**Kick-off: children's walking exoskeleton**

Rehabilitation clinics ask us for a powered lower-limb walking exoskeleton for children with cerebral palsy or brain or spinal injury, with a wheeled stand on which it hangs between sessions. Many children share one machine, and a therapist always walks along. We build to order, 40 a year. It is a premium product: safety and fit come before cost. We are a small shop of machinists and fitters. The volume pays for no moulds or dies, and one fitter builds each machine.

- **Wearers:** 115 to 155 cm tall, up to 60 kg. Thigh and shank each adjust from 280 to 380 mm between joint centres, and the legs' spacing over at least 90 mm, all without tools.
- **Powered movement, each leg:** hip 95° forward, 15° back, 15° outward; knee from straight to 100°; ankle 10° up, 20° down. It walks at 30 steps a minute, steps sideways, sits down and stands up.
- **Mass:** at most 30 kg without the stand.
- **Width:** within 60 mm of the knee's axis, each leg takes no more than 75 mm, so that the legs pass each other and an armchair still fits.
- **Session:** one hour of walking on a charge.
- **Handling:** the therapist may pull any one handle with 300 N.
- **Safety:** a power cut mustn't let the wearer collapse. Wearer's helper and bystander can each stop the drives, without relying on software. Fingers stay out of the drives.
- **Cuffs:** the clinic's orthotist makes them for each child. Each ends in a tongue for an 8 mm fork with one M6 bolt, at thigh and calf.
- **On the stand:** it passes a door of 900 by 2,000 mm, and doesn't tip on a 10° ramp.
- **Environment:** indoors, wiped down after each child.

# The design

**What a 60 kg child asks of each joint**

I take the machine at 24 kg, so 84 kg can stand on one leg. The foot's middle lies 88 mm inside the leg's plane, where the sideways hip axis is. That axis must hold 84 × 9.81 × 0.088 = 73 N m. On the ball of the foot, 126 mm ahead of the ankle, the ankle must hold 84 × 9.81 × 0.126 = 104 N m. Rising from a chair, with the weight half a 380 mm thigh behind the knees, each knee needs 84 × 9.81 × 0.19 / 2 = 78 N m. At 30 steps a minute the knee bends 60° in about 0.75 s, which peaks near 126°/s.

**A knee no wider than 75 mm**

The obvious joint has motor, brake and gear on one axis. From the inner plate to the gear's lid is 40 mm. Adding the motor's windings (19), brake (13), two bearings (10) and an outer plate (3) makes 85 mm, which is too wide. So the motor and its brake stand beside the gear, and a 9 mm belt joins them. The module is 54 mm thick, or 64 mm over the slides and screw heads near the knee.

One module serves both hips and both knees. A 0.5 N m motor drives through 40/22 teeth and a strain wave gear, 101:1 with its outer ring as the output, 184:1 in all: 0.5 × 184 × 0.7 = 64 N m rated. The peak is set at 100 N m, under the gear's 110. Twelve M3 screws hold the gear's ring in the output drum by friction, which is least at the bearing ring clamped between them: 12 × 3.6 kN × 0.1 × 31 mm = 134 N m. A 40 × 65 mm crossed roller bearing carries the drum.

**Sideways at the hip, where there is depth**

The abduction axis runs fore and aft, so length costs no width. Motor and 160:1 gear sit in line in a round housing. The motor gives 0.5 × 160 × 0.7 = 56 N m rated. The peak of 120 N m is also the gear's own limit.

**Push-off without a heavy ankle**

A third module at the ankle would be stronger, but its motor, gear, brake and main bearing weigh about 0.69 kg, low on a swinging leg. A 30 mm motor, ball screw and nut weigh 0.40 kg and lie up in the shank. The screw pulls a 48 mm lever behind the ankle, about 406:1, for 0.11 × 406 × 0.82 = 36.6 N m, rated as 36, and 75 N m peak. At the peak the rod carries 75 / 0.048 = 1.6 kN, within the screw's 2.4 kN.

With that pull and 820 N at the foot's middle, the two inner ankle bearings share 3.6 kN, and each is good for 3.6 kN static.

**Fitting the next child by hand**

Each thigh's two modules are joined by 3 mm slide plates on keys, from 270 to 390 mm. One 8 kN cam lever clamps two faces: 2 × 8 × 0.1 = 1.6 kN, against 0.82 kN of weight. But the sideways 73 N m, over slides 57 mm apart, brings the inner face to 0.41 + 1.28 = 1.7 kN, where it holds 0.8, so it slips. The shank slides on a channel rail under two 4 kN levers, over the same range. The hips slide on paired 22 mm rails, 14 mm in and 39 mm out. At the widest setting 53 mm of rail lies open. The hip's 100 N m and 820 N on its axis, 130 mm ahead of the rails, add up to 207 N m. That is a couple of 4.1 kN in rails 50 mm apart: 4,100 × 53 / 1,045 = 208 N/mm², under half of 7075's yield.

**Holding the child when the power goes**

Hip, knee and ankle motors have spring-applied brakes. They hold 0.32 × 184 = 59 N m at hip and knee, and 0.15 × 406 = 61 N m at the ankle. Abduction has none, and settles on its hard stop. A mushroom stop on the backpack and a red button in the right handle lie in series in two channels, one for relays and brakes, one for the power switches' gates. Either channel cuts the drives without software. But if only the second opens, the brakes stay released until software shuts them, so it must cut the brake rail too, which the circuit doesn't do yet.

**Handles that take 300 N**

The rear handles are 22 × 3 mm stainless tube. The pull acts 163 mm behind the socket, so the moment at its mouth is 49 N m, or 65 N/mm². At the bolt hole 8 mm inside, about 36 N m remains on a weaker section, some 80 N/mm². That is under half of the tube's yield of roughly 210, where an 18 × 3 mm tube would see 155. The upright handles' 12 mm spigots see 300 × 69 / 169 = 122 N/mm², and about 225 at the cross hole halfway down if the pull is sideways, still under half of 7075's yield.

**A stand that carries weight in front**

The machine hangs about 0.28 m ahead of the post, so the stand itself must keep it up. Its base is 876 mm wide, and reaches 580 mm ahead of the post and 340 behind. The rear rail and rear spine are solid bar, and the other rails are tube. With the machine at 29 kg and the front wheels trailing inward, that gives 41 kg × 0.51 m + 29 kg × 0.24 m = 28 kg m. A 10° ramp takes about 70 × 0.57 × sin 10° = 7 kg m.

Medical equipment is tested with a push of up to a quarter of its weight, 1.5 m up, which takes 70 × 0.25 × 1.5 = 26 kg m. Rearward the stand has 28 too, but to each side only 70 × 0.377 = 26.4, so the push is to be tested. With tube at the rear too, about 21 would remain forward against 23. A base of 740 × 650 mm centred on the post would give 10 against 24. The larger one takes 0.8 m² of floor. The pelvis drops onto a pointed tongue and is locked by an M8 screw.

**What 40 a year allows**

Loaded links are milled from 7075; flat pieces are laser-cut. Domed outer covers are printed in nylon, since no mould would pay. Stand members are sawn and welded. Pieces are shared where they can be: the drum has three stop-pin holes, so that one piece fits all four modules, and the sole plate turns over for the other foot. Motors, brakes, gears, bearings, ball screws, encoders and battery packs are bought.

**Wires past moving joints**

Six driver boards sit beside the motors in the thighs, and two in the pelvis. One 4 mm² loom runs down each leg and is spliced in the thigh. Loops at hip and knee leave slack for the longest setting at the end of the range. Ribs fence the thighs' belts, and the shank cover's edge stays about 22 mm from the end of the ankle's lever. Above the axis, where the lever's plate carries the stop groove, the gap closes to about 12. A finger needs 25, so that edge must rise until 25 mm stay free all along the plate, and a soft gaiter must close the opening, since the higher edge bares the ball nut. Where the cover's lowest screw then goes, and how the gaiter folds over the ankle's whole range, is still to be worked out.

**Building and servicing it**

The stand is welded first. Modules, hip units and ankle drives are built on the bench. The hip units slide into the pelvis, which then hangs on the stand while the legs, backpack and harness go on. Each module's fixed hub is faced to suit its own bearing and plate, which costs the fitter time. The pack cover comes off with two levers and two screws.

**Against the brief**

- Lengths: met, 270 to 390 mm, but a sure hold of either setting is missed. Spacing: met, 106 mm. No tools: met.
- Ranges: met. Hip 108° forward, 21° back, 20° out; knee 112°; ankle 15° up, 25° down. Hard stops lie beyond each.
- 30 steps a minute: met on speed, 160°/s at the knee against 126.
- 60 kg wearer: met for rising (78 of 100 N m) and sideways stance (73 of 120), both above rated torque, so only briefly. Walking, with each leg alone half the time, abduction sees 73 / √2 = 52 of its rated 56 N m, so its heat is to be tested. Missed for push-off on one foot: 75 N m carries 61 kg in all, a child of about 37 kg. Heavier ones need the therapist's hands or a walker. The ankle needs a motor, brake, screw and bearings for (60 + 30) × 9.81 × 0.126 = 111 N m, and the shank grows thicker and heavier.
- Mass: to be weighed. My sums take 24 kg, but the pieces add up to some 27 to 29 kg, close under the limit of 30. Each kilogram over 24 comes off the children's weights given here.
- Knee width: met, 64 mm; to be checked against the 75 again with the larger brakes.
- One hour: to be tested. The packs hold 2 × 25.55 × 5.7 = 291 Wh.
- 300 N: the handles' strength is met by calculation; the rear handle is to be tested. Missed on the stand, which tips. The width clamps' grip against a sideways pull is to be worked out.
- Power cut: partly missed. The knees' 59 N m holds a standing child, but half seated only one of about 39 kg. On the ball of one foot the ankle's 61 N m holds only one of about 25 kg. On one leg the pelvis also sinks sideways to the abduction stop. Hips, knees and abduction need brakes of at least 0.6 N m, which take more room: at 90 kg in all, 0.6 × 184 = 110 N m against 84 half seated, and 0.6 × 160 = 96 against 78 sideways.
- Stopping without software: met for the drives, but missed for the brakes if only the second channel opens.
- Fingers: missed at the ankle's lever; the rest is to be tested with a probe.
- Cuff forks: met, 8 mm and M6.
- Door: met, 876 mm with the castors trailing as it rolls, which leaves 12 mm on each side, and 1,661 mm high. Brake pedals turned outward make it 943 mm, so they must be in line before the door.
- Ramp: met by calculation, to be tilt-tested.
- Wiping down: not shown for the harness, foot straps and insoles, which need coated fabric and closed-cell foam; the rest is to be tested.

Some weak spots remain. All settings hold by friction, and the shank's 2 × 4 × 0.1 = 0.8 kN doesn't even bear the weight. Both thigh slides and the shank need locking pins pulled by hand, at the price of fixed steps. Where these fit beside the levers, and clear of the motors and belts behind, is still to be worked out. A full 300 N at the upright handles, 1.4 m up, can tip the stand, as that needs 300 × 1.4 / (70 × 9.81) = 0.61 m of base to each side, and it has 0.38. Straight back at the rear handles, 1.23 m up, the same pull takes 300 × 1.23 / 9.81 = 38 kg m, and the stand has 28. Lengthwise, the upright handles take 43. So the stand needs feet that fold out beyond the door, to 0.65 m on each side and 0.25 m further ahead and behind. With them folded it is moved by its post, held no higher than 0.8 m, where 300 N takes 24, and a sign on the post sends hands there. The thigh gears are rated at 47 N m at 2,000 rpm, so steady work at 64 N m would cut their life to (47/64)³, about 40%.

The model that follows doesn't have the stronger ankle drive, the larger brakes, the shank cover's higher edge with its gaiter, or the locking pins yet, and all of them hold up its release. Together they may add only 1 to 3 kg. The second stop channel's cut of the brake rail and the stand's folding feet, which hold up release too, and the sign on its post aren't in the model yet either.

design.py (build123d, millimetres) builds the pieces and their assembly, and ends with product, the parts list, where each made piece names the folder of its shop programs. Its other words: bodies: what moves as one, the first standing still; joins: how the copies of a body hold; joints: a tree, each at 0 in the pose drawn; stops: copies that meet at the end of a range; loops: pins that close a linkage; couples: gears, screws, belts and cables; cables: drawn only; order: each copy with the way it comes from, and how far; show: about six seconds of the product at work; yearly: how many are made in a year; spec: the ratings, loads, sizes and flows of such a product; drives: what moves each axis; tools: tool points with their payload. Part 1 of 5:

FILE: design.py
"""Children's lower-limb walking exoskeleton with eight driven axes, hanging on its wheeled stand."""

import functools
import math
from collections import defaultdict, namedtuple

from build123d import *


# ---------------------------------------------------------------- skeleton and pose
LEFT, RIGHT = 1, -1
BEAM_Y, BEAM_Z = -160, 1298  # middle of the pelvis beam
LEG_X = 204  # plane of each leg, as set
HIP_AHEAD, HIP_BELOW = 130, 60  # hip pitch axis from the beam
THIGH, SHANK = 350, 300  # axis to axis, as set
SHORTEST, LONGEST = 270, 390  # of thigh and shank
WIDER = 39  # how much further out each hip can be set
ANKLE_HEIGHT, FOOT_INSET = 85, 88  # ankle axis over the sole plate; middle of the foot inside the leg's plane
POSE = {LEFT: {"abduction": 0, "hip": 2, "knee": 15, "ankle": 6}, RIGHT: {"abduction": 0, "hip": 40, "knee": 50, "ankle": -4}}
RANGE = {"abduction": (-5, 20), "hip": (-21, 108), "knee": (-2, 112), "ankle": (-25, 15)}  # from standing straight
# Rated and peak N m, and degrees a second. Rated is the motor's torque through its gearing: 0.5 x 160 x 0.7, 0.5 x 184 x 0.7, 0.11 x 406 x 0.82.
RATING = {"abduction": (56, 120, 60), "hip": (64, 100, 140), "knee": (64, 100, 160), "ankle": (36, 75, 95)}
HARD_STOP = {"abduction": (-8, 23), "knee": (-5, 115), "ankle": (-27, 17)}  # a hardened pin meets the end of its arc groove
SWING_KG, HAND_NEWTONS = 4, 300  # the wearer's leg, taken at the sole; a therapist's pull on one handle

# ---------------------------------------------------------------- standard sizes
PITCH = {3: 0.5, 4: 0.7, 5: 0.8, 6: 1, 8: 1.25, 10: 1.5}  # ISO 261 coarse
CLEAR = {3: 3.4, 4: 4.5, 5: 5.5, 6: 6.6, 8: 9}  # ISO 273 medium
KEY = {3: 2, 4: 2.5, 5: 3, 6: 4, 8: 5}
CAP_HEAD = {3: 5.5, 4: 7, 5: 8.5, 6: 10, 8: 13}  # ISO 4762
BUTTON_HEAD = {3: 5.7, 4: 7.6, 5: 9.5, 6: 10.5, 8: 14}  # ISO 7380
SUNK_HEAD = 2.24  # ISO 10642, times the thread
LEAD, FLAT = 0.4, 0.5  # lead-in of seats and spigots; depth of the flat under a set screw
SLIP, BOND, PRESS = 0.02, 0.06, 0.02  # on the diameter: a pilot's play, a glue line, an interference
SMALL_BEARING = (8, 16, 5)  # 688: bore, outside, width
NIP, GROOVE_PLAY = 0.2, 0.6  # gap under a flange that clamps a bearing's ring; round a stop pin
TIGHT = 0.006  # k5, under a ball bearing's turning ring
SMALL_SEAT, SMALL_JOURNAL = SMALL_BEARING[1], SMALL_BEARING[0] + TIGHT  # H7, so that the outer ring floats
WAVE_WASHER, WAVE_FREE = (12, 15.8, 0.7), 1.5  # preloads a thigh rotor's two bearings: bore, outside and height as fitted; free height
BEARING_SHIM, END_FLOAT = (12, 15.8, 0.65), 0.05  # takes a wave generator's thrust; the pack is picked to leave its shaft that float
SHIMMED_SEAT = SMALL_BEARING[2] + END_FLOAT + BEARING_SHIM[2]
SMALL_LIP, SMALL_SHOULDER = 13, 10  # what touches its outer and its inner ring
ROLLER_BEARING = (40, 65, 10)  # crossed roller ring
ROLLER_LIP, ROLLER_SHOULDER = 58, 47
Motor = namedtuple("Motor", "outside stack winding rim gap_d bore")
BIG_MOTOR, SMALL_MOTOR = Motor(60, 10, 4.5, 1.8, 43, 33), Motor(50, 14, 4, 1.6, 35, 26)  # frameless
MAGNET_OVER = 1  # a rotor stands out of its stack at each end
Belt = namedtuple("Belt", "pitch teeth big small width land back groove depth")
THIGH_BELT = Belt(3, 87, 40, 22, 9, 0.38, 0.8, 2, 1.3)  # HTD 3M
ANKLE_BELT = Belt(2, 66, 44, 16, 6, 0.25, 0.4, 1.3, 0.75)  # GT2


def pitch_radius(belt, teeth):
    return teeth * belt.pitch / (2 * math.pi)


def centres(belt):
    """Distance between the two pulleys of a taut belt."""
    free, step = belt.pitch * (belt.teeth - (belt.big + belt.small) / 2), pitch_radius(belt, belt.big - belt.small)
    return round((free + math.sqrt(free**2 - 8 * step**2)) / 4, 2)


def circle_of(diameter, count, start=0):
    return [polar(diameter / 2, start + 360 * k / count) for k in range(count)]


def grid(xs, ys):
    return [(x, y) for x in xs for y in ys]


def both(size):
    return -size, size


# ---------------------------------------------------------------- stand
TUBE, TUBE_WALL, TUBE_CORNER = 40, 4, 6  # EN 10210 square tube; the two rear members are solid bar, against the robot's overhang
BASE_W, BASE_D, BASE_AHEAD = 876, 920, 120  # the base's middle lies so far ahead of the post
CASTOR_H, CASTOR_WHEEL, CASTOR_TREAD, CASTOR_TRAIL, CASTOR_TOP = 70, 50, 20, 23, 60
CASTOR_HOLES = grid(both(24), both(24))
CASTOR_PLATE, CASTOR_PLATE_T, CASTOR_INSET = 72, 16, 38
BASE_TOP = CASTOR_H + CASTOR_PLATE_T + TUBE
POST_TOP, CRADLE_Z = 1196, 1172
BRACE_RUN = 265
FRONT_RUN, REAR_RUN = [(BASE_D - 3 * TUBE) / 2 + way * BASE_AHEAD for way in (1, -1)]  # of the spines, from the cross rail
TONGUE_W, TONGUE_T, TONGUE_H = 50, 12, 107  # the pelvis hangs on it
TONGUE_TIP, TONGUE_TAPER, TONGUE_BEVEL = (30, 3), 36, 20  # width and thickness of its tip; length over which it narrows; degrees on both faces
TONGUE_PLAY = 1.2  # in the dock, for the plate's tolerance and its coat

# ---------------------------------------------------------------- pelvis: x across, y up, z forward, from the middle of the beam
PELVIS_HALF, PELVIS_T, PELVIS_TOP, PELVIS_BOTTOM, PELVIS_CORNER = 88, 34, 74, -126, 8
WINDOW_HALF, PELVIS_BAR = 70, 12
BEAM_HALF, RAIL_D, RAIL_OFFSET, SLEEVE_D, WEB_T = 145, 22, 25, 32, 22
RAIL_L, RAIL_SEAT, RAIL_PLAY = 138, 2, 0.05
RAIL_BUSH, RAIL_BUSH_X = (RAIL_D, 25, 15), (98, BEAM_HALF)  # bore, outside, length; outer ends of the two in each bore
RAIL_PIN = (5, 20, 15, 5.5)  # diameter, length, depth in the rail, from its end
PELVIS_SCREWS = grid(both(79), (-114, -82)) + grid(both(62), (68,))
SLEEVE_PLUGS = grid(both(117), both(RAIL_OFFSET))  # shut the holes through which the rails are oiled
WIDTH_CLAMP = (79, -RAIL_OFFSET)
LOOM_HOLE, LOOM_HOLE_Y, LOOM_SLOT = 20, -56, (26, 22)
WIDTH_TICKS = [(side * x, 0) for side in (LEFT, RIGHT) for x in range(95, 145, 5)]
TICK_W, TICK_L, TICK_DEPTH = 1, 8, 0.3
BACK_PLATE_T, REAR_PLATE_T, BACK_HALF = 5, 6, 92
DOCK_HALF, DOCK_BOTTOM, DOCK_TOP, DOCK_T, DOCK_ROOF, DOCK_LOCK = 38, -94, -36, 22, -44, (0, -74)
DOCK_SCREWS = grid(both(31.5), (-85, -45))
DOCK_GROOVES, DOCK_GROOVE, DOCK_COUNTERBORE = range(-24, 25, 8), (4, 1.5), 7
SOCKET_X, SOCKET_W, SOCKET_H, SOCKET_BOLTS, SOCKET_END = 62, 32, 29, (6, -9), 3
REAR_TUBE, REAR_TUBE_WALL, REAR_REACH, REAR_BEND, REAR_BEND_R, REAR_RISE = 22, 3, 100, 45, 45, 150
REAR_GRIP, REAR_SPLAY = (32, 125), 8
REAR_WINDOW = [(22, DOCK_TOP), (22, -24), (15, -14)]  # half of it
PELVIS_DRIVERS = grid(both(32), (-79,))
SPACER = (6, 8)  # under those drivers

# ---------------------------------------------------------------- backpack: y up, z rearward from the back plate
PACK_BOTTOM, PACK_TOP, PACK_DEPTH, PACK_CORNER, PACK_WALL, PACK_PLAY = 78, 333, 62, 10, 2.5, 0.2
FRAME_T, FRAME_BAR = 12, 10
BATTERY, VOLTS = (66, 132, 42), 25.55  # 7S2P of 18650 cells in a padded sleeve
BATTERY_AT = grid(both(44), (153,))
BAR_YS, BAR_W, BAR_T, STANDOFF_L = (120, 186), 14, 3, 30
FRAME_X = PELVIS_HALF - FRAME_BAR / 2
FRAME_SCREWS = grid(both(FRAME_X), (95, 212, 270))
MAIN_BOARD, MAIN_BOARD_Y, MAIN_LUG, BOARD_T = (146, 94), 276, 14, 1.6
MAIN_HOLES, FUSE_PEG = grid(both(68), both(42)), (60, -17.1, 2.4)  # place and diameter of the fuse holders' pegs
MAIN_PLUGS, PANEL_PLUG_Y = {"Handle": (5, -39), "Leg": (22, -35), "Abduction": (40, -36), "Battery": (56, -33)}, 22  # on the board, each way from its middle
COVER_LEVER_Y, COVER_SCREW_Y = 296, 150
PANEL_Z = 44
BUZZER_AT, SOUND_HOLES = (-37, 23.3), [(0, 0), *circle_of(9, 6), *circle_of(18, 12)]
PANEL = {"Emergency stop": (0, 16), "Power button": (-48, 16), "Charge socket": (48, 12)}  # place and thread
DRIVER_BOARD, DRIVER_HOLES = (66, 40), grid(both(24), (-15, 0))
DRIVER_PLUG_Y, DRIVER_BUS_Y, DRIVER_SOCKETS = 12, -7.5, {"Hall sensors": -11, "Joint encoder": 11}  # supply and bus plug in at one end, motor and brake at the other, these on its back

# ---------------------------------------------------------------- hip housing: x outward, y up, z forward from the output bearing's face
BARREL_R, BARREL_Z, SHELL_WALL = 52, -41, 2.5
CASE_HALF, CASE_R, CASE_REAR, FLANGE_BACK = 37, 40, -47, -55
SHELL_ROWS = [(-CASE_HALF, 52, 44), (-18, 52, 44), (0, 52, 44), (13, 51.5, 42.5), (24, 49.5, 38), (33, 45, 31), (41, 38, 23)]  # x, radius, half height of the nose
SHELL_SCREWS = [(-27, -32), (-12, -32)]
SHELL_SEAMS, SEAM = (-17, -7), (1, 0.6)  # round the barrel, on each side of the handle; width and depth
END_PLATE_T, END_CABLE, END_CABLE_Z = 8, 16, -79
HANDLE_AT, END_SCREW_Y = (-13, -24), 34.5
END_SCREWS, END_COUNTERBORE = grid((-7, HANDLE_AT[1]), both(END_SCREW_Y)), 3.5  # the last one also pins the handle's post
RING_T = 3
RING_SCREWS = [polar(36.3, way * (90 - a)) for way in both(1) for a in (-45, -23, 38, 55)]
HIP_STOP_R, HIP_STOP_Z, ARM_HEEL = 35, 0.3, (-41, 13)  # the arm's stop pin, and the heel that holds it
HIP_HUB_FACE, HIP_HUB_PILOT, ARM_PILOT = -15, 16, (12, 2.5)
HIP_GEAR = {"outside": 70, "width": 7.5, "circle": 62, "teeth_d": 51, "cup": 21.5, "boss": 32, "boss_t": 5.2, "bolts": 24, "hub": 21, "hub_h": 4.5, "bore": 6, "flat": 2.5, "ratio": 160}  # cup set 20
ENCODER_ROOM, CUP_ROOM, FLANGE_COUNTERBORE = (60, -18), 54, (6.2, 3.5)
HIP_SPLINE_Z = HIP_HUB_FACE - HIP_GEAR["cup"]
HIP_SPLINE_SEAT = HIP_SPLINE_Z - HIP_GEAR["width"]
HIP_SPLINE_SCREWS, HIP_CUP_SCREWS = circle_of(HIP_GEAR["circle"], 12), circle_of(HIP_GEAR["bolts"], 6, 30)
CAN_D, CAN_FLANGE, CAN_FLANGE_T, CAN_FLOOR, CAN_BACK, CAN_BOSS, CAN_SPIGOT = 55, 70, 3, -80, -82, 22, 2
CAN_SCREWS, HIP_STACK_Z, CAN_LEAD_HOLE = circle_of(63.5, 4, 45), -75.5, (7, -19)
HIP_RING, HIP_READER = (56, -14.5, -11), (6, -14)  # absolute encoder: ring's diameter and faces, reader's diameter and place
POST_BASE, POST_BASE_H, POST_D, POST_H, POST_BORE = 22, 24, 19, 130, 12
POST_SPIGOT, POST_NECK, POST_PIN = (12, 11), (18, 9), 6.2  # diameter and length; the neck leaves the wires room in the shell's hole
POST_CABLE = (5, 6)
GRIP_D, NECK_D, NECK_Z, HEAD_D, HEAD_Z, HEAD_TILT, HEAD_FRONT, HEAD_REAR = 26, 25, 114, 28, 143, 25, 20, 26
BUTTON_D, BUTTON_DEPTH = 16, 26
ARM_Z, ARM_BASE, ARM_TOP = 4, 16, 24
ARM_SCREWS, ARM_COUNTERBORE = grid(both(7.5), both(13)), 4
HIP_AXIS = (-HIP_BELOW, HIP_AHEAD + BARREL_Z)  # y and z
HOOD_HALF, HOOD_WALL, HOOD_EDGE, HOOD_GAP = 33, 2, 7, 53
HOOD_LINE = [(42, ARM_Z), (37, 20), (26, 43), (12, 61), (-9, 74)]  # y and z along its crown
HOOD_SKIRT, HOOD_SCREW_X = -36, 18.5

# ---------------------------------------------------------------- hip and knee module: x toward the motor, z outward along the joint's axis
MODULE_HALF, PLATE_R, PLATE_L = 27, 50, 132
RIM_Z, RIM_R, FLANGE_Y = 13.5, 47, 43
INNER_FLOOR, OUTER_FLOOR = -22, 24
EASE_X, EASE = 93, 1  # the flanges fall away under the sliding cover
COVER_HOLES_X, COVER_HOLE_Z = (22, 60, 88), 19
KEY_W, KEY_FROM, KEY_H, CLAMP_X = 12, 80, 2.8, 124
MOTOR_X = centres(THIGH_BELT)
BLOCK_FROM, BLOCK_HALF, BLOCK_TOP, BLOCK_CORNER, BLOCK_FLOOR, BLOCK_BOSS, BLOCK_BOSS_Z = 51, 33, 3, 5, -20.8, 22, -15
BLOCK_SCREWS = grid((56,), both(28)) + grid((CLAMP_X,), both(26))
BLOCK_TAKE_UP, BLOCK_COUNTERBORE, PAD_Z = 0.7, (8.2, 2.4), 22  # the motor block shifts so far each way in slots, to tension the belt
STACK_Z, CAP_T, CAP_SPIGOT, CAP_WALL_X, TOWER_D, TOWER_FROM, LEAD_NOTCH = -16, 3, 2.5, 116, 10, 23, (9, 23.5)
BRAKE, BRAKE_Z, BRAKE_DISC, BRAKE_HUB, BRAKE_SCREWS = (20, 40, 13), -3.5, (32, 2, 3.5), (14, 7), circle_of(31, 3)  # bore, outside, length; the disc's diameter and faces
HAT_D, HAT_TOP, HAT_BOSS, CAP_BEARING_Z = 45, 12.2, 19.5, 6  # the cap's dome over the brake
DRIVER_X, DRIVER_Z, DRIVER_SPACER = 86, -1, (3.2, 6, 2.5)
BEARING_Z, HUB_SEAT = -18.5, 2.2
HUB_NIP = 0.02  # the hub's foot is faced to suit its bearing and plate; the screws close this gap, so that the foot bears their preload
GEAR = {"outside": 85, "width": 7, "circle": 79, "teeth_d": 63.5, "length": 17, "boss": 40, "boss_t": 5, "pilot": 24, "bolts": 32, "bore": 14, "flat": 6, "ratio": 100}  # short cup set 25
HUB_FACE = -7
GEAR_TOP = HUB_FACE + GEAR["length"]
SPLINE_Z = GEAR_TOP - GEAR["width"]
SPLINE_SCREWS, CUP_SCREWS = circle_of(GEAR["circle"], 12, 15), circle_of(GEAR["bolts"], 12, 15)
SPLINE_DOWEL, DOWEL_ANGLE, DIAMOND = (3, 24), 150, (8, 1, 30)  # the dowel's diamond head: length, width of its two lands, degrees of its flanks
DOWEL_AT, SPLINE_COUNTERBORE, LID_SCREWS = [polar(GEAR["circle"] / 2, DOWEL_ANGLE)], (6.2, 5.5), circle_of(77, 4)
DRUM_R, DRUM_BOTTOM, TANG_HALF_T, TANG_HALF_W, TANG_END, TANG_CORNER, TANG_ROOT = 46.5, -21.5, 13, 22, 79, 9, 5
TANG_BOLTS, TANG_HOLE, TANG_ANGLE = grid((70,), both(12)), 9, 45  # fitted bolts in reamed holes; the hip's tang leans back from upright
TANG_BOLT = {"shank": 41, "length": 50, "across": 13, "head": 5.3}
FORK_HALF, FORK_PLAY, FORK_FROM, FORK_NOSE = 24, 0.05, 60, (65, 12)
STOP_R, STOP_PIN, STOP_DEPTH, HIP_SWING = 39.5, (5, 12), 3, 69  # hip and knee each have their groove in the inner plate
KNEE_SWING, KNEE_STOP = (HARD_STOP["knee"][1] - HARD_STOP["knee"][0]) / 2, 180 - sum(HARD_STOP["knee"]) / 2
BAND_T, BAND_GAP = 2, 72  # degrees left open at the tang
LID_T, LID_HUB, LID_HUB_Z = 2, 28, (7.9, 13.2)
LID_BEARING, LID_BEARING_Z, LID_LIP, LID_SHOULDER = (15, 24, 5), 7.4, 21.5, 17.5  # 6802, sealed
ENCODER_RING, READER_X, READER, READER_SCREWS = (54, 70, 1), -31, (12, 28, 4), both(10.5)
READER_Z = 17.4
BELT_Z, PULLEY_FACE, WAVE_PLUG, PULLEY_BORE = 18.5, 9.6, (3.2, 7), (24, 7)
PULLEY_TOP = BELT_Z + PULLEY_FACE / 2
THIGH_PULLEY = {"flange": 25, "flange_t": 1, "face": 10, "hub": 21, "hub_l": 0, "bore": 8}  # no hub: its set screw lies between the teeth
PULLEY_POCKET = (30, 1)
BELT_GUARD, GUARD_T, GUARD_Z = ((24, 21), (42, 20)), 3, 14  # a rib on each side of the belt keeps fingers from it
PULLEY_GUARD = (66, 17.5)  # a third one goes round the small pulley: where it begins, and its radius

# ---------------------------------------------------------------- thigh slides and covers
SLIDE_T, SLIDE_HALF, SLIDE_FROM, SLIDE_END, SLIDE_PLAY = 3, 44, 46, 320, 0.3
SLIDE_TICKS = grid(range(150, 271, 10), (KEY_W + TICK_L / 2,))
COVER_T, COVER_FROM, COVER_END, BACK_COVER = 2, 10, 176, (54, 130)
CHANNEL_T, CHANNEL_LIP, CHANNEL_PLAY = 1.5, 11, 0.4
RISER_T, BAR_L, RISER_X, END_BAR_T, END_BAR_X = 6, 50, (12, 70), 3, 168
WIPER_X, WIPER_T, LIP_SCREWS = (14.5, 24), 3, grid((18.5,), (-8, 0, 8))  # the row of screws at each blue band
MOUNT_L, MOUNT_W, MOUNT_BASE, MOUNT_BLOCK, MOUNT_H, MOUNT_SLOT, MOUNT_HOLES = 64, 18, 5, 30, 22, 8, both(26)
SEAT_TAB = (100, 25, 2)

# ---------------------------------------------------------------- shank: x rearward, y up, z outward from the ankle axis
FORK_FLOOR, FORK_END, RAIL_END, SHANK_RAIL, SHANK_SLOT = 82, 91, 320, (-4, 3), 6.2
RIB_W, RIB_TOP, RIB_END, CHANNEL_FROM = 6, 13, (280, 298), 88  # two ribs make the rail a channel
SHANK_CLAMPS, SHANK_TICKS = (170, 84), grid(range(100, 221, 10), (TANG_HALF_W - RIB_W - TICK_L / 2 - 2,))
CASE_INNER, CASE_FLOOR, GUIDE_H, GUIDE_W, GUIDE_FROM, SHANK_COVER_T = -42, -11, 3, 4, 126, 3
ANKLE_R, SHANK_TOP = 21, 175
SHANK_LINE = [(0, 0, ANKLE_R), (60, 52, 6), (50, 116, 6), (34, 167, 8), (-24, 167, 8), (-24, 114, 8)]
SHANK_ROOM = [(ANKLE_R, -30), (80, -30), (80, 56), (61.5, 56), (46.5, 120, 20), (38, 165, 6.5), (-28, 165, 6.5), (-28, 115, 20), (-16, 41, 6.5), (8, 41, 3), (8, 22, 6.5), (ANKLE_R, 6, 10)]
SHANK_COVER_LINE = [(-20, 52, 6), (62, 70, 8), (62, 167, 8), *SHANK_LINE[-2:]]
SHANK_MOUNT = (61, 142)  # behind the calf
SHANK_SCREWS = [(54, 105), (-22.2, 54), (-22, 170), (30, 170)]
SHANK_CABLE, SHANK_SLEEVE_X, ENCODER_CABLE = (16, 155, -21), 39, (9, -6, 52)  # the plugs pass these holes
ANKLE_PIN, ANKLE_PIN_OUT, ANKLE_STOP_R, ANKLE_STOP_AT, STOP_PAD = (8, 20), 5, 26, 108, (17, -42.7)  # the pin stands in the case; width and face of the bracket's pad round its groove
SHIN_RAIL, SHIN_RAIL_Z, SHIN_SCREWS = (90, 10, 2), -35, range(28, 105, 19)
ANKLE_BEARING, ANKLE_FLANGE, ANKLE_SEAT = (15, 28, 7), (30.5, 1.5), -12  # F6902
ANKLE_SHOULDER, ANKLE_HEAD_T, MAGNET = 19, 2.5, (6, 2.5)
ANKLE_WASHER = (25, 3.5)  # flush in the bracket, beside the ankle bone
ENCODER_SEAT, ENCODER_R, ENCODER_TAB, ENCODER_T, ENCODER_SCREWS = -7.5, 17, (26, 34), 3, grid(both(5), (27,))
TRUNNION = (28, 118, (CASE_INNER + CASE_FLOOR) / 2)
LEVER_R, LEVER_ANGLE, LEVER_BOSS = 48, 6, 9
# the ankle drive: x toward its motor, z up along the screw from the trunnions
ANKLE_MOTOR_X = centres(ANKLE_BELT)
SCREW_BLOCK, SCREW_BLOCK_Z, SCREW_BEARING = (32, 28.8), (-6, 17), (8, 22, 11)
SCREW_BLOCK_HOLES, TRUNNION_PIN, TRUNNION_DEPTH, TRUNNION_BUSH = grid(both(12.5), both(11)), (6, 10), 6, (6, 8, 4, 12, 1)
BELT_TAKE_UP = 0.3  # the motor shifts so far each way in its plate
MOTOR_PLATE_T, ANKLE_MOTOR, ANKLE_MOTOR_HOLES = 3, (30, 80, 10, 4), circle_of(20, 3)  # motor with its brake: diameter, length, pilot, shaft
BALL_SCREW = {"d": 10, "lead": 2, "tip": -79, "end": 6, "nut": 18, "nut_l": 28, "flange": 35, "flats": 22, "flange_t": 5}
NUT_SCREWS = [polar(13.5, a) for a in (30, 150, 210, 330)]
ANKLE_PULLEY_Z = 23
MOTOR_PULLEY = {"flange": 15, "flange_t": 1, "face": 7, "hub": 15, "hub_l": 7, "bore": 4}
SCREW_PULLEY = {"flange": 18, "flange_t": 1, "face": 7, "hub": 18, "hub_l": 7, "bore": 6}  # no rims, so that the belt slides on
ROD_L, ROD_W, ROD_FLANGE_T, ROD_EYE_T, ROD_EYE_TOP, ROD_BORE, ROD_BUSH = 56, 16, 7, 10, 11, (11, 44), (8, 10, 10)
LEVER_PIN = (8, 16, 6, 11)  # ISO 7379: shoulder, its length, thread, its length

# ---------------------------------------------------------------- foot
BRACKET_PAD_Z, LEVER_Z, BRACKET_R, BRACKET_PAD = -36, -32, 17, (-45, 5, 14)
BRACKET_Z, BRACKET_NECK_R = (-54, -44), 10  # the faces of its plate, and the blends under its hub
BRACKET_SCREWS, BRACKET_SCREW_Z = (-37, -20, -3), -44
HEEL, BALL, TREAD_T, INSOLE_T = (0, 8, 52), (0, -126, 57), 8, 3
SOLE_T = 6
TREAD_OVER, TREAD_LUGS, TREAD_NOTCH = 2, range(200, 341, 20), (35, -155, -73)
INSOLE_SIDE = [(34, 42, 32), (34, -50, 20), (54, -80, 30), (54, -180, 52)]
CUP_H, CUP_WALL, CUP_FLANGE, CUP_LOW, CUP_RAKE = 50, 4, 13, 22, 22
HEEL_SCREWS = [(x, HEEL[1] + y) for x, y in (polar(43, a) for a in (20, 90, 160))]
STRAPS = {"Toe pad": (-132, 40), "Instep pad": (-92, 32)}  # place and width
ARCH_HALF, ARCH_R, ARCH_LEG, STRAP_TAB, STRAP_SCREW_X = 59.5, 30, 6, 38, 46
PAD_T, LADDER_T, LADDER_W, BUCKLE, BUCKLE_BASE, BUCKLE_SCREWS = 3, 2.5, 20, (38, 31, 11), 2, both(13)

# ---------------------------------------------------------------- harness, in the pelvis's frame
CORSET_HALF, CORSET_D, CORSET_R, CORSET_T, CORSET_H, CORSET_Y, CORSET_GAP = 118, 140, 60, 3, 175, 62, 8
LINER_T = 8
CORSET_SCREWS = (0, 60, 120)
WEBBING_W, WEBBING_T, BELT_FROM, BELT_YS, BINDING_Y = 25, 2, 12, (27, -10), 137
FLAP, FLAP_Y = (100, 70, 5), 82
SEAT_PAD, SEAT_PAD_Y = (164, 76, 12), -68
SHOULDER_T, SHOULDER_W, SHOULDER_X, SHOULDER_TOP, SHOULDER_SCREWS = 4, 48, 28, 324, both(12)
SHOULDER_RUNS, SHOULDER_BEND, SHOULDER_SHIFTS, SHOULDER_TIP = (30, 168.5, 116), (50, 20), (20, 46), 32
LADDER_LOCK, TAIL_W, TAIL_L, BELT_TAIL_L = (36, 31, 6), 15, 270, 190
TAIL_SWING, BELT_TAIL_AT = {LEFT: 8, RIGHT: -3}, (-34, 2)  # degrees; place and degrees
SLIDER, SLIDER_AT = (30, 12, 3), (-30, -22)  # on the inner edge of each shoulder strap, from its tip
RETURN_FROM, RETURN_R = 78, 32  # the webbing from each ladder lock back to the corset's side


# ================================================================ features
def disc(d, z0, z1, at=((0, 0),), mode=Mode.ADD):
    with Locations(*[(x, y, (z0 + z1) / 2) for x, y in at]):
        Cylinder(d / 2, abs(z1 - z0), mode=mode)


def slab(xs, ys, zs, mode=Mode.ADD):
    with Locations((sum(xs) / 2, sum(ys) / 2, sum(zs) / 2)):
        Box(abs(xs[1] - xs[0]), abs(ys[1] - ys[0]), abs(zs[1] - zs[0]), mode=mode)


def layer(sketch, z0, z1, mode=Mode.ADD, plane=Plane.XY):
    """Extrudes a sketch from z0 to z1 along the plane's normal."""
    extrude(plane.offset(z0) * sketch, amount=z1 - z0, dir=plane.z_dir, mode=mode)


def facing(points, normal):
    return [Location(Plane(p, z_dir=normal)) for p in points]


def top(points, z):
    return facing([(x, y, z) for x, y in points], (0, 0, 1))


def under(points, z):
    return facing([(x, y, z) for x, y in points], (0, 0, -1))


CENTRE = [(0, 0)]
DOWN = (Align.CENTER, Align.CENTER, Align.MAX)


def hole(mouths, d, depth, lead=0):
    with Locations(*mouths):
        Cylinder(d / 2, depth, align=DOWN, mode=Mode.SUBTRACT)
        if lead:
            Cone(d / 2, d / 2 + lead, lead, align=DOWN, mode=Mode.SUBTRACT)


def tapped(mouths, thread, depth, blind=True):
    """A blind thread's drill goes three pitches deeper."""
    hole(mouths, thread, depth)
    if blind:
        hole(mouths, round(thread - PITCH[thread] + 0.01, 1), depth + 3 * PITCH[thread])


def sunk(mouths, thread, depth):
    hole(mouths, CLEAR[thread], depth, (SUNK_HEAD * thread - CLEAR[thread]) / 2)


def spigot(d, z0, z1, at=CENTRE):
    """A round boss from z0 to z1, with a lead-in at z1."""
    way = math.copysign(1, z1 - z0)
    disc(d, z0, z1 - way * LEAD, at)
    with Locations(*facing([(x, y, z1) for x, y in at], (0, 0, way))):
        Cone(d / 2, d / 2 - LEAD, LEAD, align=DOWN)


def outline(points, radius=0):
    """A polygon of (x, y) or (x, y, corner radius)."""
    with BuildSketch() as sketch:
        with BuildLine():
            Polyline(*[p[:2] for p in points], close=True)
        make_face()
        for x, y, *own in points:
            if corner := own[0] if own else radius:
                fillet(sketch.vertices().sort_by_distance((x, y, 0))[0], corner)
    return sketch.sketch


def oblong(xs, ys, radius=0):
    return outline([(xs[0], ys[0]), (xs[1], ys[0]), (xs[1], ys[1]), (xs[0], ys[1])], radius)


def circle(d, at=(0, 0)):
    with BuildSketch() as sketch:
        with Locations(at):
            Circle(d / 2)
    return sketch.sketch


def tangent(a, b):
    """Ends of the line that leaves circle a and meets circle b, each (x, y, radius), passing them anticlockwise."""
    normal = math.degrees(math.atan2(b[1] - a[1], b[0] - a[0]) - math.acos((a[2] - b[2]) / math.dist(a[:2], b[:2])))
    return [Vector(c[:2]) + Vector(polar(c[2], normal)) for c in (a, b)]


def wrapped(circles):
    """The outline stretched anticlockwise round circles (x, y, radius)."""
    runs = [tangent(a, b) for a, b in zip(circles, circles[1:] + circles[:1])]
    with BuildSketch() as sketch:
        with BuildLine():
            for circle, before, run in zip(circles, runs[-1:] + runs, runs):
                Line(*run)
                if circle[2]:
                    TangentArc(before[1], run[0], tangent=before[1] - before[0])
        make_face()
    return sketch.sketch


def slot(x0, x1, width):
    """A slot along x, from end to end."""
    return wrapped([(x0 + width / 2, 0, width / 2), (x1 - width / 2, 0, width / 2)])


def slots(points, width, travel):
    """Slots along x, in which a screw shifts so far each way."""
    with BuildSketch() as shape:
        with Locations(*points):
            SlotCenterToCenter(2 * travel, width)
    return shape.sketch


def arc_slot(radius, angles, width):
    with BuildSketch() as shape:
        with BuildLine(mode=Mode.PRIVATE) as path:
            CenterArc((0, 0), radius, angles[0], angles[1] - angles[0])
        SlotArc(path.wire(), width)
    return shape.sketch


def stop_groove(radius, angles, pin):
    """A pin of that diameter meets its ends at those angles."""
    spare = math.degrees(GROOVE_PLAY / 2 / radius)
    return arc_slot(radius, (min(angles) + spare, max(angles) - spare), pin + GROOVE_PLAY)


def half_section(steps):
    """Half section of a round piece through (diameter, z) or (diameter, z, chamfer), on the XZ plane."""
    points = []
    for before, (d, z, *edge), after in zip(steps[-1:] + steps, steps, steps[1:] + steps[:1]):
        corner = Vector(d / 2, 0, z)
        points += [corner + (Vector(p[0] / 2, 0, p[1]) - corner).normalized() * edge[0] for p in (before, after)] if edge else [corner]
    return Face(Wire.make_polygon(points))


def turned(steps):
    with BuildPart() as piece:
        revolve(half_section(steps), Axis.Z)
    return piece.part


def ring(bore, outside, z0, z1):
    return turned([(bore, z0), (outside, z0), (outside, z1), (bore, z1)])


def tick_ends(at):
    return [(at[0], at[1] + way * (TICK_L - TICK_W) / 2) for way in both(1)]


def ticks(points, z):
    """Scale marks along y, engraved in the face at z."""
    for at in points:
        layer(wrapped([(*end, TICK_W / 2) for end in tick_ends(at)]), z - math.copysign(TICK_DEPTH, z), z, Mode.SUBTRACT)


def flat_on(x, zs):
    """Cuts a shaft on the z axis back to that x."""
    slab((x, 2 * x), both(2 * x), zs, Mode.SUBTRACT)


def mirrored(shape):
    with BuildPart() as piece:
        add(shape)
        mirror(about=Plane.YZ, mode=Mode.REPLACE)
    return piece.part


def plate(sketch, thickness, holes=()):
    """A flat piece on z = 0; holes: (points, diameter)."""
    with BuildPart() as piece:
        layer(sketch, 0, thickness)
        for points, d in holes:
            hole(top(points, thickness), d, thickness)
    return piece.part


# A strip starts at the origin along x, with its underside on z = 0. A positive bend folds it up.
Strip = namedtuple("Strip", "thickness width steps")
Run = namedtuple("Run", "length holes shift width", defaults=((), 0, None))  # holes: (along, across, diameter)
Bend = namedtuple("Bend", "angle radius")


def strip_frames(strip):
    """Where each step begins, and where the last one ends."""
    frames = [Location()]
    for step in strip.steps:
        if isinstance(step, Run):
            frames.append(frames[-1] * Pos(step.length, step.shift))
        else:
            pivot = strip.thickness + step.radius if step.angle > 0 else -step.radius
            frames.append(frames[-1] * Pos(Z=pivot) * Rot(Y=-step.angle) * Pos(Z=-pivot))
    return frames


def folded(strip):
    width = strip.width
    with BuildPart() as piece:
        for step, frame in zip(strip.steps, strip_frames(strip)):
            if isinstance(step, Run):
                start, width = width, step.width or width
                run = outline([(0, -start / 2), (step.length, step.shift - width / 2), (step.length, step.shift + width / 2), (0, start / 2)])
                layer(run, 0, strip.thickness, plane=Plane(frame))
                for along, across, d in step.holes:
                    hole([frame * Pos(along, across, strip.thickness)], d, strip.thickness)
            else:
                pivot = strip.thickness + step.radius if step.angle > 0 else -step.radius
                edge = frame * Plane.YZ.location * oblong(both(width / 2), (0, strip.thickness))
                revolve(edge.face(), Axis((0, 0, pivot), (0, -math.copysign(1, step.angle), 0)).located(frame), abs(step.angle))
    return piece.part


def toothed(belt, teeth):
    """A pulley's section; one groove lies on the x axis."""
    rim = pitch_radius(belt, teeth) - belt.land
    groove = slot(rim - belt.depth, rim + belt.groove, belt.groove)
    with BuildSketch() as wheel:
        Circle(rim)
        with PolarLocations(0, teeth):
            add(groove, mode=Mode.SUBTRACT)
    return wheel.sketch


# ================================================================ stand
def tube_section(solid):
    with BuildSketch() as wall:
        RectangleRounded(TUBE, TUBE, TUBE_CORNER)
        if not solid:
            RectangleRounded(TUBE - 2 * TUBE_WALL, TUBE - 2 * TUBE_WALL, TUBE_CORNER - TUBE_WALL, mode=Mode.SUBTRACT)
    return wall.sketch


Tube = namedtuple("Tube", "length mitre")  # along the middle; a mitred tube is longer at +y
FRONT_RAIL, SIDE_RAIL = Tube(BASE_W - TUBE, 45), Tube(BASE_D - TUBE, 45)
CROSS_RAIL, SPINE_RAIL, REAR_SPINE = Tube(BASE_W - 2 * TUBE, 0), Tube(FRONT_RUN, 0), Tube(REAR_RUN, 0)
STAND_POST, BRACE = Tube(POST_TOP - BASE_TOP, 0), Tube(BRACE_RUN * math.sqrt(2) - TUBE, 45)
CRADLE_ARM = Tube(-BEAM_Y - PELVIS_T / 2 - REAR_PLATE_T - TONGUE_PLAY - TONGUE_T - TUBE / 2, 0)


def sawn(tube, solid=False):
    slant = TUBE * math.tan(math.radians(tube.mitre))
    cuts = outline([(way * (tube.length / 2 + side * slant), side * TUBE) for way, side in ((-1, -1), (1, -1), (1, 1), (-1, 1))])
    with BuildPart() as piece:
        layer(tube_section(solid), *both(tube.length), plane=Plane.YZ)
        layer(cuts, *both(TUBE), Mode.INTERSECT)
    return piece.part


def make_front_rail():
    return sawn(FRONT_RAIL)


def make_side_rail():
    return sawn(SIDE_RAIL)


def make_cross_rail():
    return sawn(CROSS_RAIL)


def make_spine_rail():
    return sawn(SPINE_RAIL)


def make_rear_rail():
    return sawn(FRONT_RAIL, solid=True)


def make_rear_spine():
    return sawn(REAR_SPINE, solid=True)


def make_stand_post():
    return sawn(STAND_POST)


def make_brace():
    return sawn(BRACE)


def make_cradle_arm():
    return sawn(CRADLE_ARM)


def make_castor_plate():
    with BuildPart() as foot:
        layer(oblong(both(CASTOR_PLATE / 2), both(CASTOR_PLATE / 2), 5), 0, CASTOR_PLATE_T)
        tapped(under(CASTOR_HOLES, 0), 6, CASTOR_PLATE_T, blind=False)
    return foot.part


def tongue_outline(play, bottom):
    half = [(TONGUE_W / 2 + play, bottom, 4), (TONGUE_W / 2 + play, DOCK_ROOF - TONGUE_TAPER, 10), (TONGUE_TIP[0] / 2 + play, DOCK_ROOF, 5.5)]
    return outline(half + [(-x, y, r) for x, y, r in half[::-1]])


def tongue_blank():
    return plate(tongue_outline(0, DOCK_ROOF - TONGUE_H), TONGUE_T, [([DOCK_LOCK], 8)])


def make_cradle_tongue():
    """Its tip is pointed both ways, so that the dock finds it."""
    land, run = [(TONGUE_T + t) / 2 for t in both(TONGUE_TIP[1])], (TONGUE_T - TONGUE_TIP[1]) / 2 / math.tan(math.radians(TONGUE_BEVEL))
    with BuildPart() as tongue:
        add(tongue_blank())
        for face, tip in zip((0, TONGUE_T), land):
            layer(outline([(DOCK_ROOF - run, face), (DOCK_ROOF, face), (DOCK_ROOF, tip)]), *both(TONGUE_W), Mode.SUBTRACT, Plane.YZ)
    return tongue.part


# ================================================================ pelvis
def pelvis_outline():
    return oblong(both(PELVIS_HALF), (PELVIS_BOTTOM, PELVIS_TOP), PELVIS_CORNER)


def socket_place(side):
    return Pos(side * SOCKET_X, PELVIS_BOTTOM - SOCKET_H / 2) * Rot(Y=-side * REAR_SPLAY)


def socket_bolts(side, y):
    return [socket_place(side) * at for at in facing([(0, y, z) for z in SOCKET_BOLTS], (0, -1, 0))]


def make_pelvis_block():
    face = PELVIS_T / 2
    with BuildSketch() as beam:
        with Locations(*grid(both(RAIL_OFFSET), (0,))):
            Circle(SLEEVE_D / 2)
        Rectangle(2 * RAIL_OFFSET, WEB_T)
        fillet([v for v in beam.vertices() if abs(v.X) < RAIL_OFFSET and abs(abs(v.Y) - WEB_T / 2) < 0.01], 6.5)
    with BuildPart() as block:
        layer(pelvis_outline(), -face, face)
        layer(beam.sketch, *both(BEAM_HALF), plane=Plane.YZ)
        layer(oblong(both(WINDOW_HALF), (PELVIS_BOTTOM + PELVIS_BAR, PELVIS_TOP - PELVIS_BAR), 6.5), -face, face, Mode.SUBTRACT)
        slab(both(LOOM_SLOT[0] / 2), (PELVIS_TOP - PELVIS_BAR, PELVIS_TOP), (-face, LOOM_SLOT[1] - face), Mode.SUBTRACT)
        for side in (LEFT, RIGHT):
            hole(facing([(side * BEAM_HALF, y, 0) for y in both(RAIL_OFFSET)], (side, 0, 0)), RAIL_BUSH[1] - PRESS, BEAM_HALF - WINDOW_HALF, LEAD)
            hole(facing([(side * PELVIS_HALF, LOOM_HOLE_Y, 0)], (side, 0, 0)), LOOM_HOLE, PELVIS_HALF - WINDOW_HALF, LEAD)
            tapped(under([(side * WIDTH_CLAMP[0], WIDTH_CLAMP[1])], -face), 6, face, blind=False)
            tapped(socket_bolts(side, SOCKET_H / 2), 6, PELVIS_BAR, blind=False)
        ticks(WIDTH_TICKS, -WEB_T / 2)
        tapped(under(SLEEVE_PLUGS, -SLEEVE_D / 2), 3, SLEEVE_D / 2, blind=False)
        tapped(top(PELVIS_SCREWS, face) + under(PELVIS_SCREWS, -face), 5, 12)
    return block.part


SHOULDER_HOLES = [(side * SHOULDER_X + x, SHOULDER_TOP - SHOULDER_RUNS[0] / 2) for side in (LEFT, RIGHT) for x in SHOULDER_SCREWS]
PELVIS_DRIVER_HOLES = [(x + across, y - along) for x, y in PELVIS_DRIVERS for along, across in DRIVER_HOLES]


def make_back_plate():
    crown = PACK_TOP + PACK_WALL + PACK_PLAY
    shape = outline([(-BACK_HALF, PELVIS_BOTTOM, PELVIS_CORNER), (BACK_HALF, PELVIS_BOTTOM, PELVIS_CORNER), (BACK_HALF, crown, 14), (-BACK_HALF, crown, 14)])
    with BuildPart() as back:
        layer(shape, 0, BACK_PLATE_T)
        sunk(top(PELVIS_SCREWS, BACK_PLATE_T), 5, BACK_PLATE_T)
        for thread, points in ((3, PELVIS_DRIVER_HOLES), (4, FRAME_SCREWS + SHOULDER_HOLES), (5, grid((0,), CORSET_SCREWS))):
            tapped(top(points, BACK_PLATE_T), thread, BACK_PLATE_T, blind=False)
    return back.part


def make_rear_plate():
    clamps = grid(both(WIDTH_CLAMP[0]), WIDTH_CLAMP[1:])
    window = outline(REAR_WINDOW + [(-x, y) for x, y in REAR_WINDOW[::-1]], 3)
    return plate(pelvis_outline() - window, REAR_PLATE_T, [(PELVIS_SCREWS, CLEAR[5]), (clamps, CLEAR[6]), (DOCK_SCREWS, 5)])


def make_dock():
    with BuildPart() as dock:
        layer(oblong(both(DOCK_HALF), (DOCK_BOTTOM, DOCK_TOP), 3), 0, DOCK_T)
        layer(tongue_outline(TONGUE_PLAY / 2, DOCK_BOTTOM - 10), 0, TONGUE_T + TONGUE_PLAY, Mode.SUBTRACT)
        for x in DOCK_GROOVES:
            slab((x - DOCK_GROOVE[0] / 2, x + DOCK_GROOVE[0] / 2), (DOCK_BOTTOM, DOCK_TOP), (DOCK_T - DOCK_GROOVE[1], DOCK_T), Mode.SUBTRACT)
        hole(top(DOCK_SCREWS, DOCK_T), CLEAR[5], DOCK_T)
        hole(top(DOCK_SCREWS, DOCK_T), 9.5, DOCK_COUNTERBORE)
        hole(top([DOCK_LOCK], DOCK_T), CLEAR[8], DOCK_T)
        hole(top([DOCK_LOCK], DOCK_T), 15.5, DOCK_GROOVE[1])
    return dock.part


def make_handle_socket():
    """The rear handle's tube lies along z."""
    face, y = PELVIS_T / 2, SOCKET_H / 2
    with BuildPart() as socket:
        layer(outline([(-SOCKET_W / 2, -y, 8), (SOCKET_W / 2, -y, 8), (SOCKET_W / 2, y), (-SOCKET_W / 2, y)]), -face, face)
        hole(under(CENTRE, -face), REAR_TUBE + 0.2, PELVIS_T - SOCKET_END, LEAD)
        hole(facing([(0, -y, z) for z in SOCKET_BOLTS], (0, -1, 0)), CLEAR[6], SOCKET_H)
    return socket.part


REAR_HOLES = [PELVIS_T / 2 - SOCKET_END - z for z in SOCKET_BOLTS]


def make_rear_handle():
    """Starts along x and bends toward y."""
    with BuildPart() as handle:
        with BuildLine() as path:
            reach = Line((0, 0), (REAR_REACH, 0))
            bend = JernArc(reach @ 1, reach % 1, REAR_BEND_R, REAR_BEND)
            Line(bend @ 1, bend @ 1 + (bend % 1) * REAR_RISE)
        with BuildSketch(Plane.YZ):
            Circle(REAR_TUBE / 2)
            Circle(REAR_TUBE / 2 - REAR_TUBE_WALL, mode=Mode.SUBTRACT)
        sweep(path=path.wire())
        hole(facing([(x, REAR_TUBE, 0) for x in REAR_HOLES], (0, 1, 0)), CLEAR[6], 2 * REAR_TUBE)
    return handle.part


def make_width_rail():
    d = RAIL_D - RAIL_PLAY
    with BuildPart() as rail:
        revolve(half_section([(0, 0), (d, 0, 0.8), (d, RAIL_L, LEAD), (0, RAIL_L)]), Axis.Z)
        tapped(top(CENTRE, RAIL_L), 8, 21)
        hole(facing([(d / 2, 0, RAIL_PIN[3])], (1, 0, 0)), RAIL_PIN[0] - PRESS, RAIL_PIN[2])
    return rail.part


POINTER = Strip(1.5, 12, [Run(53), Bend(90, 1.5), Run(13, [(8, 0, CLEAR[3])])])
POINTER_LIFT = 0.5  # over the scale
POINTER_Z = BARREL_Z - WEB_T / 2 - POINTER_LIFT
POINTER_SCREW_Z = POINTER_Z - POINTER.thickness - POINTER.steps[1].radius - POINTER.steps[2].holes[0][0]


def make_width_pointer():
    return folded(POINTER)


# ================================================================ backpack
MAIN_SCREWS = [(x, MAIN_BOARD_Y + y) for x, y in MAIN_HOLES]
STANDOFFS = grid(both(FRAME_X), BAR_YS)


def make_pack_frame():
    x, y, lug = PELVIS_HALF - FRAME_BAR, MAIN_BOARD[1] / 2 + 2, MAIN_LUG
    corner = [(x, y - lug), (x - lug, y - lug), (x - lug, y)]
    quarter = corner + [(-u, v) for u, v in corner[::-1]]
    window = outline([(way * u, MAIN_BOARD_Y + way * v) for way in (1, -1) for u, v in quarter], 4.5)
    with BuildPart() as frame:
        layer(oblong(both(PELVIS_HALF), (PACK_BOTTOM, PACK_TOP), PACK_CORNER), 0, FRAME_T)
        layer(window, 0, FRAME_T, Mode.SUBTRACT)
        for at in BATTERY_AT:
            layer(Pos(*at) * oblong(both(BATTERY[0] / 2 + 0.5), both(BATTERY[1] / 2 + 0.5), 4.5), 0, FRAME_T, Mode.SUBTRACT)
        hole(top(FRAME_SCREWS, FRAME_T), CLEAR[4], FRAME_T)
        tapped(top(STANDOFFS, FRAME_T), 4, FRAME_T, blind=False)
        tapped(top(MAIN_SCREWS, FRAME_T), 3, 8)
        for side in (LEFT, RIGHT):
            tapped(facing([(side * PELVIS_HALF, COVER_LEVER_Y, FRAME_T / 2)], (side, 0, 0)), 6, FRAME_BAR, blind=False)
            tapped(facing([(side * PELVIS_HALF, COVER_SCREW_Y, FRAME_T / 2)], (side, 0, 0)), 4, FRAME_BAR + 0.5, blind=False)
    return frame.part


def make_battery_bar():
    return plate(oblong(both(PELVIS_HALF - 0.5), both(BAR_W / 2), 3), BAR_T, [(grid(both(FRAME_X), (0,)), CLEAR[4])])


COVER_HALF, COVER_TOP = PELVIS_HALF + PACK_PLAY + PACK_WALL, PACK_TOP + PACK_PLAY + PACK_WALL


def pack_box(grow, depth, edge):
    with BuildPart() as box:
        layer(oblong(both(PELVIS_HALF + grow), (PACK_BOTTOM - grow, PACK_TOP + grow), PACK_CORNER + grow), 0, depth)
        fillet(box.edges().group_by(Axis.Z)[-1], edge)
    return box.part


def make_pack_cover():
    outer, room = pack_box(PACK_PLAY + PACK_WALL, PACK_DEPTH, 7), pack_box(PACK_PLAY, PACK_DEPTH - PACK_WALL, 7 - PACK_WALL)
    with BuildPart() as cover:
        add(outer)
        add(room, mode=Mode.SUBTRACT)
        slab(both(LOOM_SLOT[0] / 2), (PELVIS_TOP, PACK_BOTTOM), (0, PELVIS_T), Mode.SUBTRACT)
        for side in (LEFT, RIGHT):
            for y, thread in ((COVER_LEVER_Y, 6), (COVER_SCREW_Y, 4)):
                hole(facing([(side * COVER_HALF, y, FRAME_T / 2)], (side, 0, 0)), CLEAR[thread], PACK_WALL)
        for x, thread in PANEL.values():
            hole(facing([(x, COVER_TOP, PANEL_Z)], (0, 1, 0)), thread + 0.3, PACK_WALL)
        hole(top([(BUZZER_AT[0] + x, MAIN_BOARD_Y + BUZZER_AT[1] + y) for x, y in SOUND_HOLES], PACK_DEPTH), 2.5, PACK_WALL)
    return cover.part


def make_main_board():
    return plate(oblong(both(MAIN_BOARD[0] / 2), both(MAIN_BOARD[1] / 2)), BOARD_T, [(MAIN_HOLES, 3.2), (grid(both(FUSE_PEG[0]), FUSE_PEG[1:2]), FUSE_PEG[2])])


def make_driver_board():
    return plate(oblong(both(DRIVER_BOARD[0] / 2), both(DRIVER_BOARD[1] / 2)), BOARD_T, [(DRIVER_HOLES, 3.2)])


# ================================================================ hip housing and abduction drive
def case_outline():
    with BuildSketch() as shape:
        Circle(CASE_R)
        with Locations((-CASE_R / 2, 0)):
            Rectangle(CASE_R, 2 * CASE_R)
        Rectangle(2 * CASE_HALF, 2 * CASE_R, mode=Mode.INTERSECT)
        fillet(shape.vertices().group_by(Axis.X)[0], 2)
    return shape.sketch

@functools.cache
def make_left_hip_case():
    seat = -ROLLER_BEARING[2]
    with BuildPart() as case:
        layer(case_outline(), CASE_REAR, -NIP)
        hole(top(CENTRE, -NIP), ROLLER_BEARING[1], -seat - NIP, LEAD)
        hole(top(CENTRE, seat), ENCODER_ROOM[0], seat - ENCODER_ROOM[1])
        hole(top(CENTRE, seat), CUP_ROOM, seat - HIP_SPLINE_Z)
        hole(under(CENTRE, CASE_REAR), HIP_GEAR["outside"], HIP_SPLINE_Z - CASE_REAR, LEAD)
        tapped(top(RING_SCREWS, -NIP), 3, 6)
        tapped(under(HIP_SPLINE_SCREWS, HIP_SPLINE_Z), 3, 6)
        ends = facing([(-CASE_HALF, y, z) for z, y in END_SCREWS], (-1, 0, 0))
        tapped(ends[:-1], 6, 9)
        tapped(ends[-1:], 6, CASE_HALF + HANDLE_AT[0], blind=False)
        hole(facing([(HANDLE_AT[0], CASE_R, HANDLE_AT[1])], (0, 1, 0)), POST_SPIGOT[0], POST_SPIGOT[1] + 0.5, LEAD)
        tapped(facing([(x, -CASE_R, z) for x, z in SHELL_SCREWS], (0, -1, 0)), 3, 6)
        hole(facing([(0, -CASE_R, HIP_READER[1])], (0, -1, 0)), HIP_READER[0] + 0.1, CASE_R / 2)
    return case.part


def make_right_hip_case():
    return mirrored(make_left_hip_case())


def make_clamp_ring():
    with BuildPart() as clamp:
        layer(case_outline(), 0, RING_T)
        hole(top(CENTRE, RING_T), ROLLER_LIP, RING_T)
        sunk(top(RING_SCREWS, RING_T), 3, RING_T)
        for way in both(1):  # the lower groove stops the arm; turned round, the ring serves the other hip
            layer(stop_groove(HIP_STOP_R, [way * (90 - a) for a in HARD_STOP["abduction"]], STOP_PIN[0]), 0, RING_T, Mode.SUBTRACT)
    return clamp.part


def make_motor_flange():
    """Holds the circular spline in the case, and carries the abduction motor."""
    d, pilot, front = HIP_GEAR["outside"] - SLIP, SMALL_MOTOR.outside + BOND - SLIP, HIP_SPLINE_SEAT
    rear, seat, relief, recess = FLANGE_BACK - CAN_SPIGOT, FLANGE_BACK + SMALL_BEARING[2], HIP_GEAR["teeth_d"] + 2, HIP_GEAR["hub"] + 3
    with BuildPart() as flange:
        revolve(half_section([(SMALL_SEAT, rear, LEAD), (pilot, rear, LEAD), (pilot, FLANGE_BACK), (d, FLANGE_BACK, LEAD), (d, front, LEAD), (relief, front), (relief, front - 1),
                              (recess, front - 1), (recess, seat + 1), (SMALL_LIP, seat + 1), (SMALL_LIP, seat), (SMALL_SEAT, seat)]), Axis.Z)
        hole(under(HIP_SPLINE_SCREWS, FLANGE_BACK), CLEAR[3], front - FLANGE_BACK)
        hole(under(HIP_SPLINE_SCREWS, FLANGE_BACK), *FLANGE_COUNTERBORE)
        tapped(under(CAN_SCREWS, FLANGE_BACK), 3, 6)
    return flange.part


def teardrop(radius, nose, front, corner=0):
    """The housing seen along the beam; x is the housing's z."""
    return wrapped([(BARREL_Z, 0, radius), (front - corner, corner - nose, corner), (front - corner, nose - corner, corner)])


def make_end_plate():
    """x is the housing's z; the outer face lies on z = 0."""
    rails = grid((BARREL_Z,), both(RAIL_OFFSET))
    with BuildPart() as end:
        layer(teardrop(BARREL_R, SHELL_ROWS[0][2], RING_T, 3), -END_PLATE_T, 0)
        hole(under(rails, -END_PLATE_T), RAIL_D, RAIL_SEAT, LEAD)
        sunk(top(rails, 0), 8, END_PLATE_T)
        hole(under(END_SCREWS, -END_PLATE_T), CLEAR[6], END_PLATE_T)
        hole(under(END_SCREWS, -END_PLATE_T), 11, END_COUNTERBORE)
        hole(under([(END_CABLE_Z, 0)], -END_PLATE_T), END_CABLE, END_PLATE_T, LEAD)
        tapped(under([(POINTER_SCREW_Z, 0)], -END_PLATE_T), 3, END_PLATE_T, blind=False)
    return end.part


def shell_body(wall):
    """With a wall: the room inside, which is open toward the end plate and the arm."""
    rows = [(x - (wall if x == SHELL_ROWS[-1][0] else 0.2 * wall * (x == SHELL_ROWS[0][0])), r, h) for x, r, h in SHELL_ROWS]
    with BuildPart() as body:
        loft([Plane((x, 0, 0), (0, 0, 1), (-1, 0, 0)) * teardrop(r - wall, h - wall, RING_T + wall / 5) for x, r, h in rows])
    return body.part


@functools.cache
def make_left_hip_shell():
    outer, room = shell_body(0), shell_body(SHELL_WALL)
    screws = facing([(x, -CASE_R, z) for x, z in SHELL_SCREWS], (0, 1, 0))
    with BuildPart() as shell:
        add(outer)
        add(room, mode=Mode.SUBTRACT)
        for x in SHELL_SEAMS:
            seam = teardrop(BARREL_R + 2, SHELL_ROWS[0][2] + 2, RING_T + 1) - teardrop(BARREL_R - SEAM[1], SHELL_ROWS[0][2] - SEAM[1], RING_T + 1)
            layer(seam, *both(SEAM[0] / 2), Mode.SUBTRACT, Plane((x, 0, 0), (0, 0, 1), (-1, 0, 0)))
        with Locations(*screws):  # bosses that rest on the case
            Cylinder(5.5, BARREL_R - CASE_R - SHELL_WALL / 2, align=DOWN)
        hole(screws, CLEAR[3], BARREL_R)
        hole([at * Pos(Z=-RING_T) for at in screws], 6.5, BARREL_R)
        hole(facing([(HANDLE_AT[0], CASE_R, HANDLE_AT[1])], (0, -1, 0)), POST_BASE + 0.8, BARREL_R)
    return shell.part


def make_right_hip_shell():
    return mirrored(make_left_hip_shell())


def make_hip_hub():
    d, seat = ROLLER_BEARING[0], -ROLLER_BEARING[2]
    nose = HIP_HUB_FACE - 2
    with BuildPart() as hub:
        revolve(half_section([(0, nose), (HIP_HUB_PILOT - SLIP, nose, LEAD), (HIP_HUB_PILOT - SLIP, HIP_HUB_FACE), (ROLLER_SHOULDER, HIP_HUB_FACE, LEAD), (ROLLER_SHOULDER, seat),
                         (d, seat), (d, -NIP, LEAD), (ARM_PILOT[0], -NIP, LEAD), (ARM_PILOT[0], -3), (0, -3)]), Axis.Z)
        tapped(top(ARM_SCREWS, -NIP), 6, -NIP - HIP_HUB_FACE, blind=False)
        tapped(under(HIP_CUP_SCREWS, HIP_HUB_FACE), 6, 8.5)
    return hub.part


def make_motor_can():
    stator, coils = SMALL_MOTOR.outside + BOND, SMALL_MOTOR.outside - 2
    lip, flange = CAN_FLOOR - SHIMMED_SEAT, FLANGE_BACK - CAN_FLANGE_T
    with BuildPart() as can:
        revolve(half_section([(BEARING_SHIM[0], lip - 1.3), (CAN_BOSS, lip - 1.3, LEAD), (CAN_BOSS, CAN_BACK), (CAN_D, CAN_BACK, 2), (CAN_D, flange), (CAN_FLANGE, flange), (CAN_FLANGE, FLANGE_BACK),
                         (stator, FLANGE_BACK, LEAD), (stator, HIP_STACK_Z), (coils, HIP_STACK_Z), (coils, CAN_FLOOR), (SMALL_SEAT, CAN_FLOOR, LEAD), (SMALL_SEAT, lip), (BEARING_SHIM[0], lip)]), Axis.Z)
        hole(top(CAN_SCREWS, FLANGE_BACK), CLEAR[3], CAN_FLANGE_T)
        hole(under([(CAN_LEAD_HOLE[1], 0)], CAN_BACK), CAN_LEAD_HOLE[0], CAN_FLOOR - CAN_BACK)
    return can.part
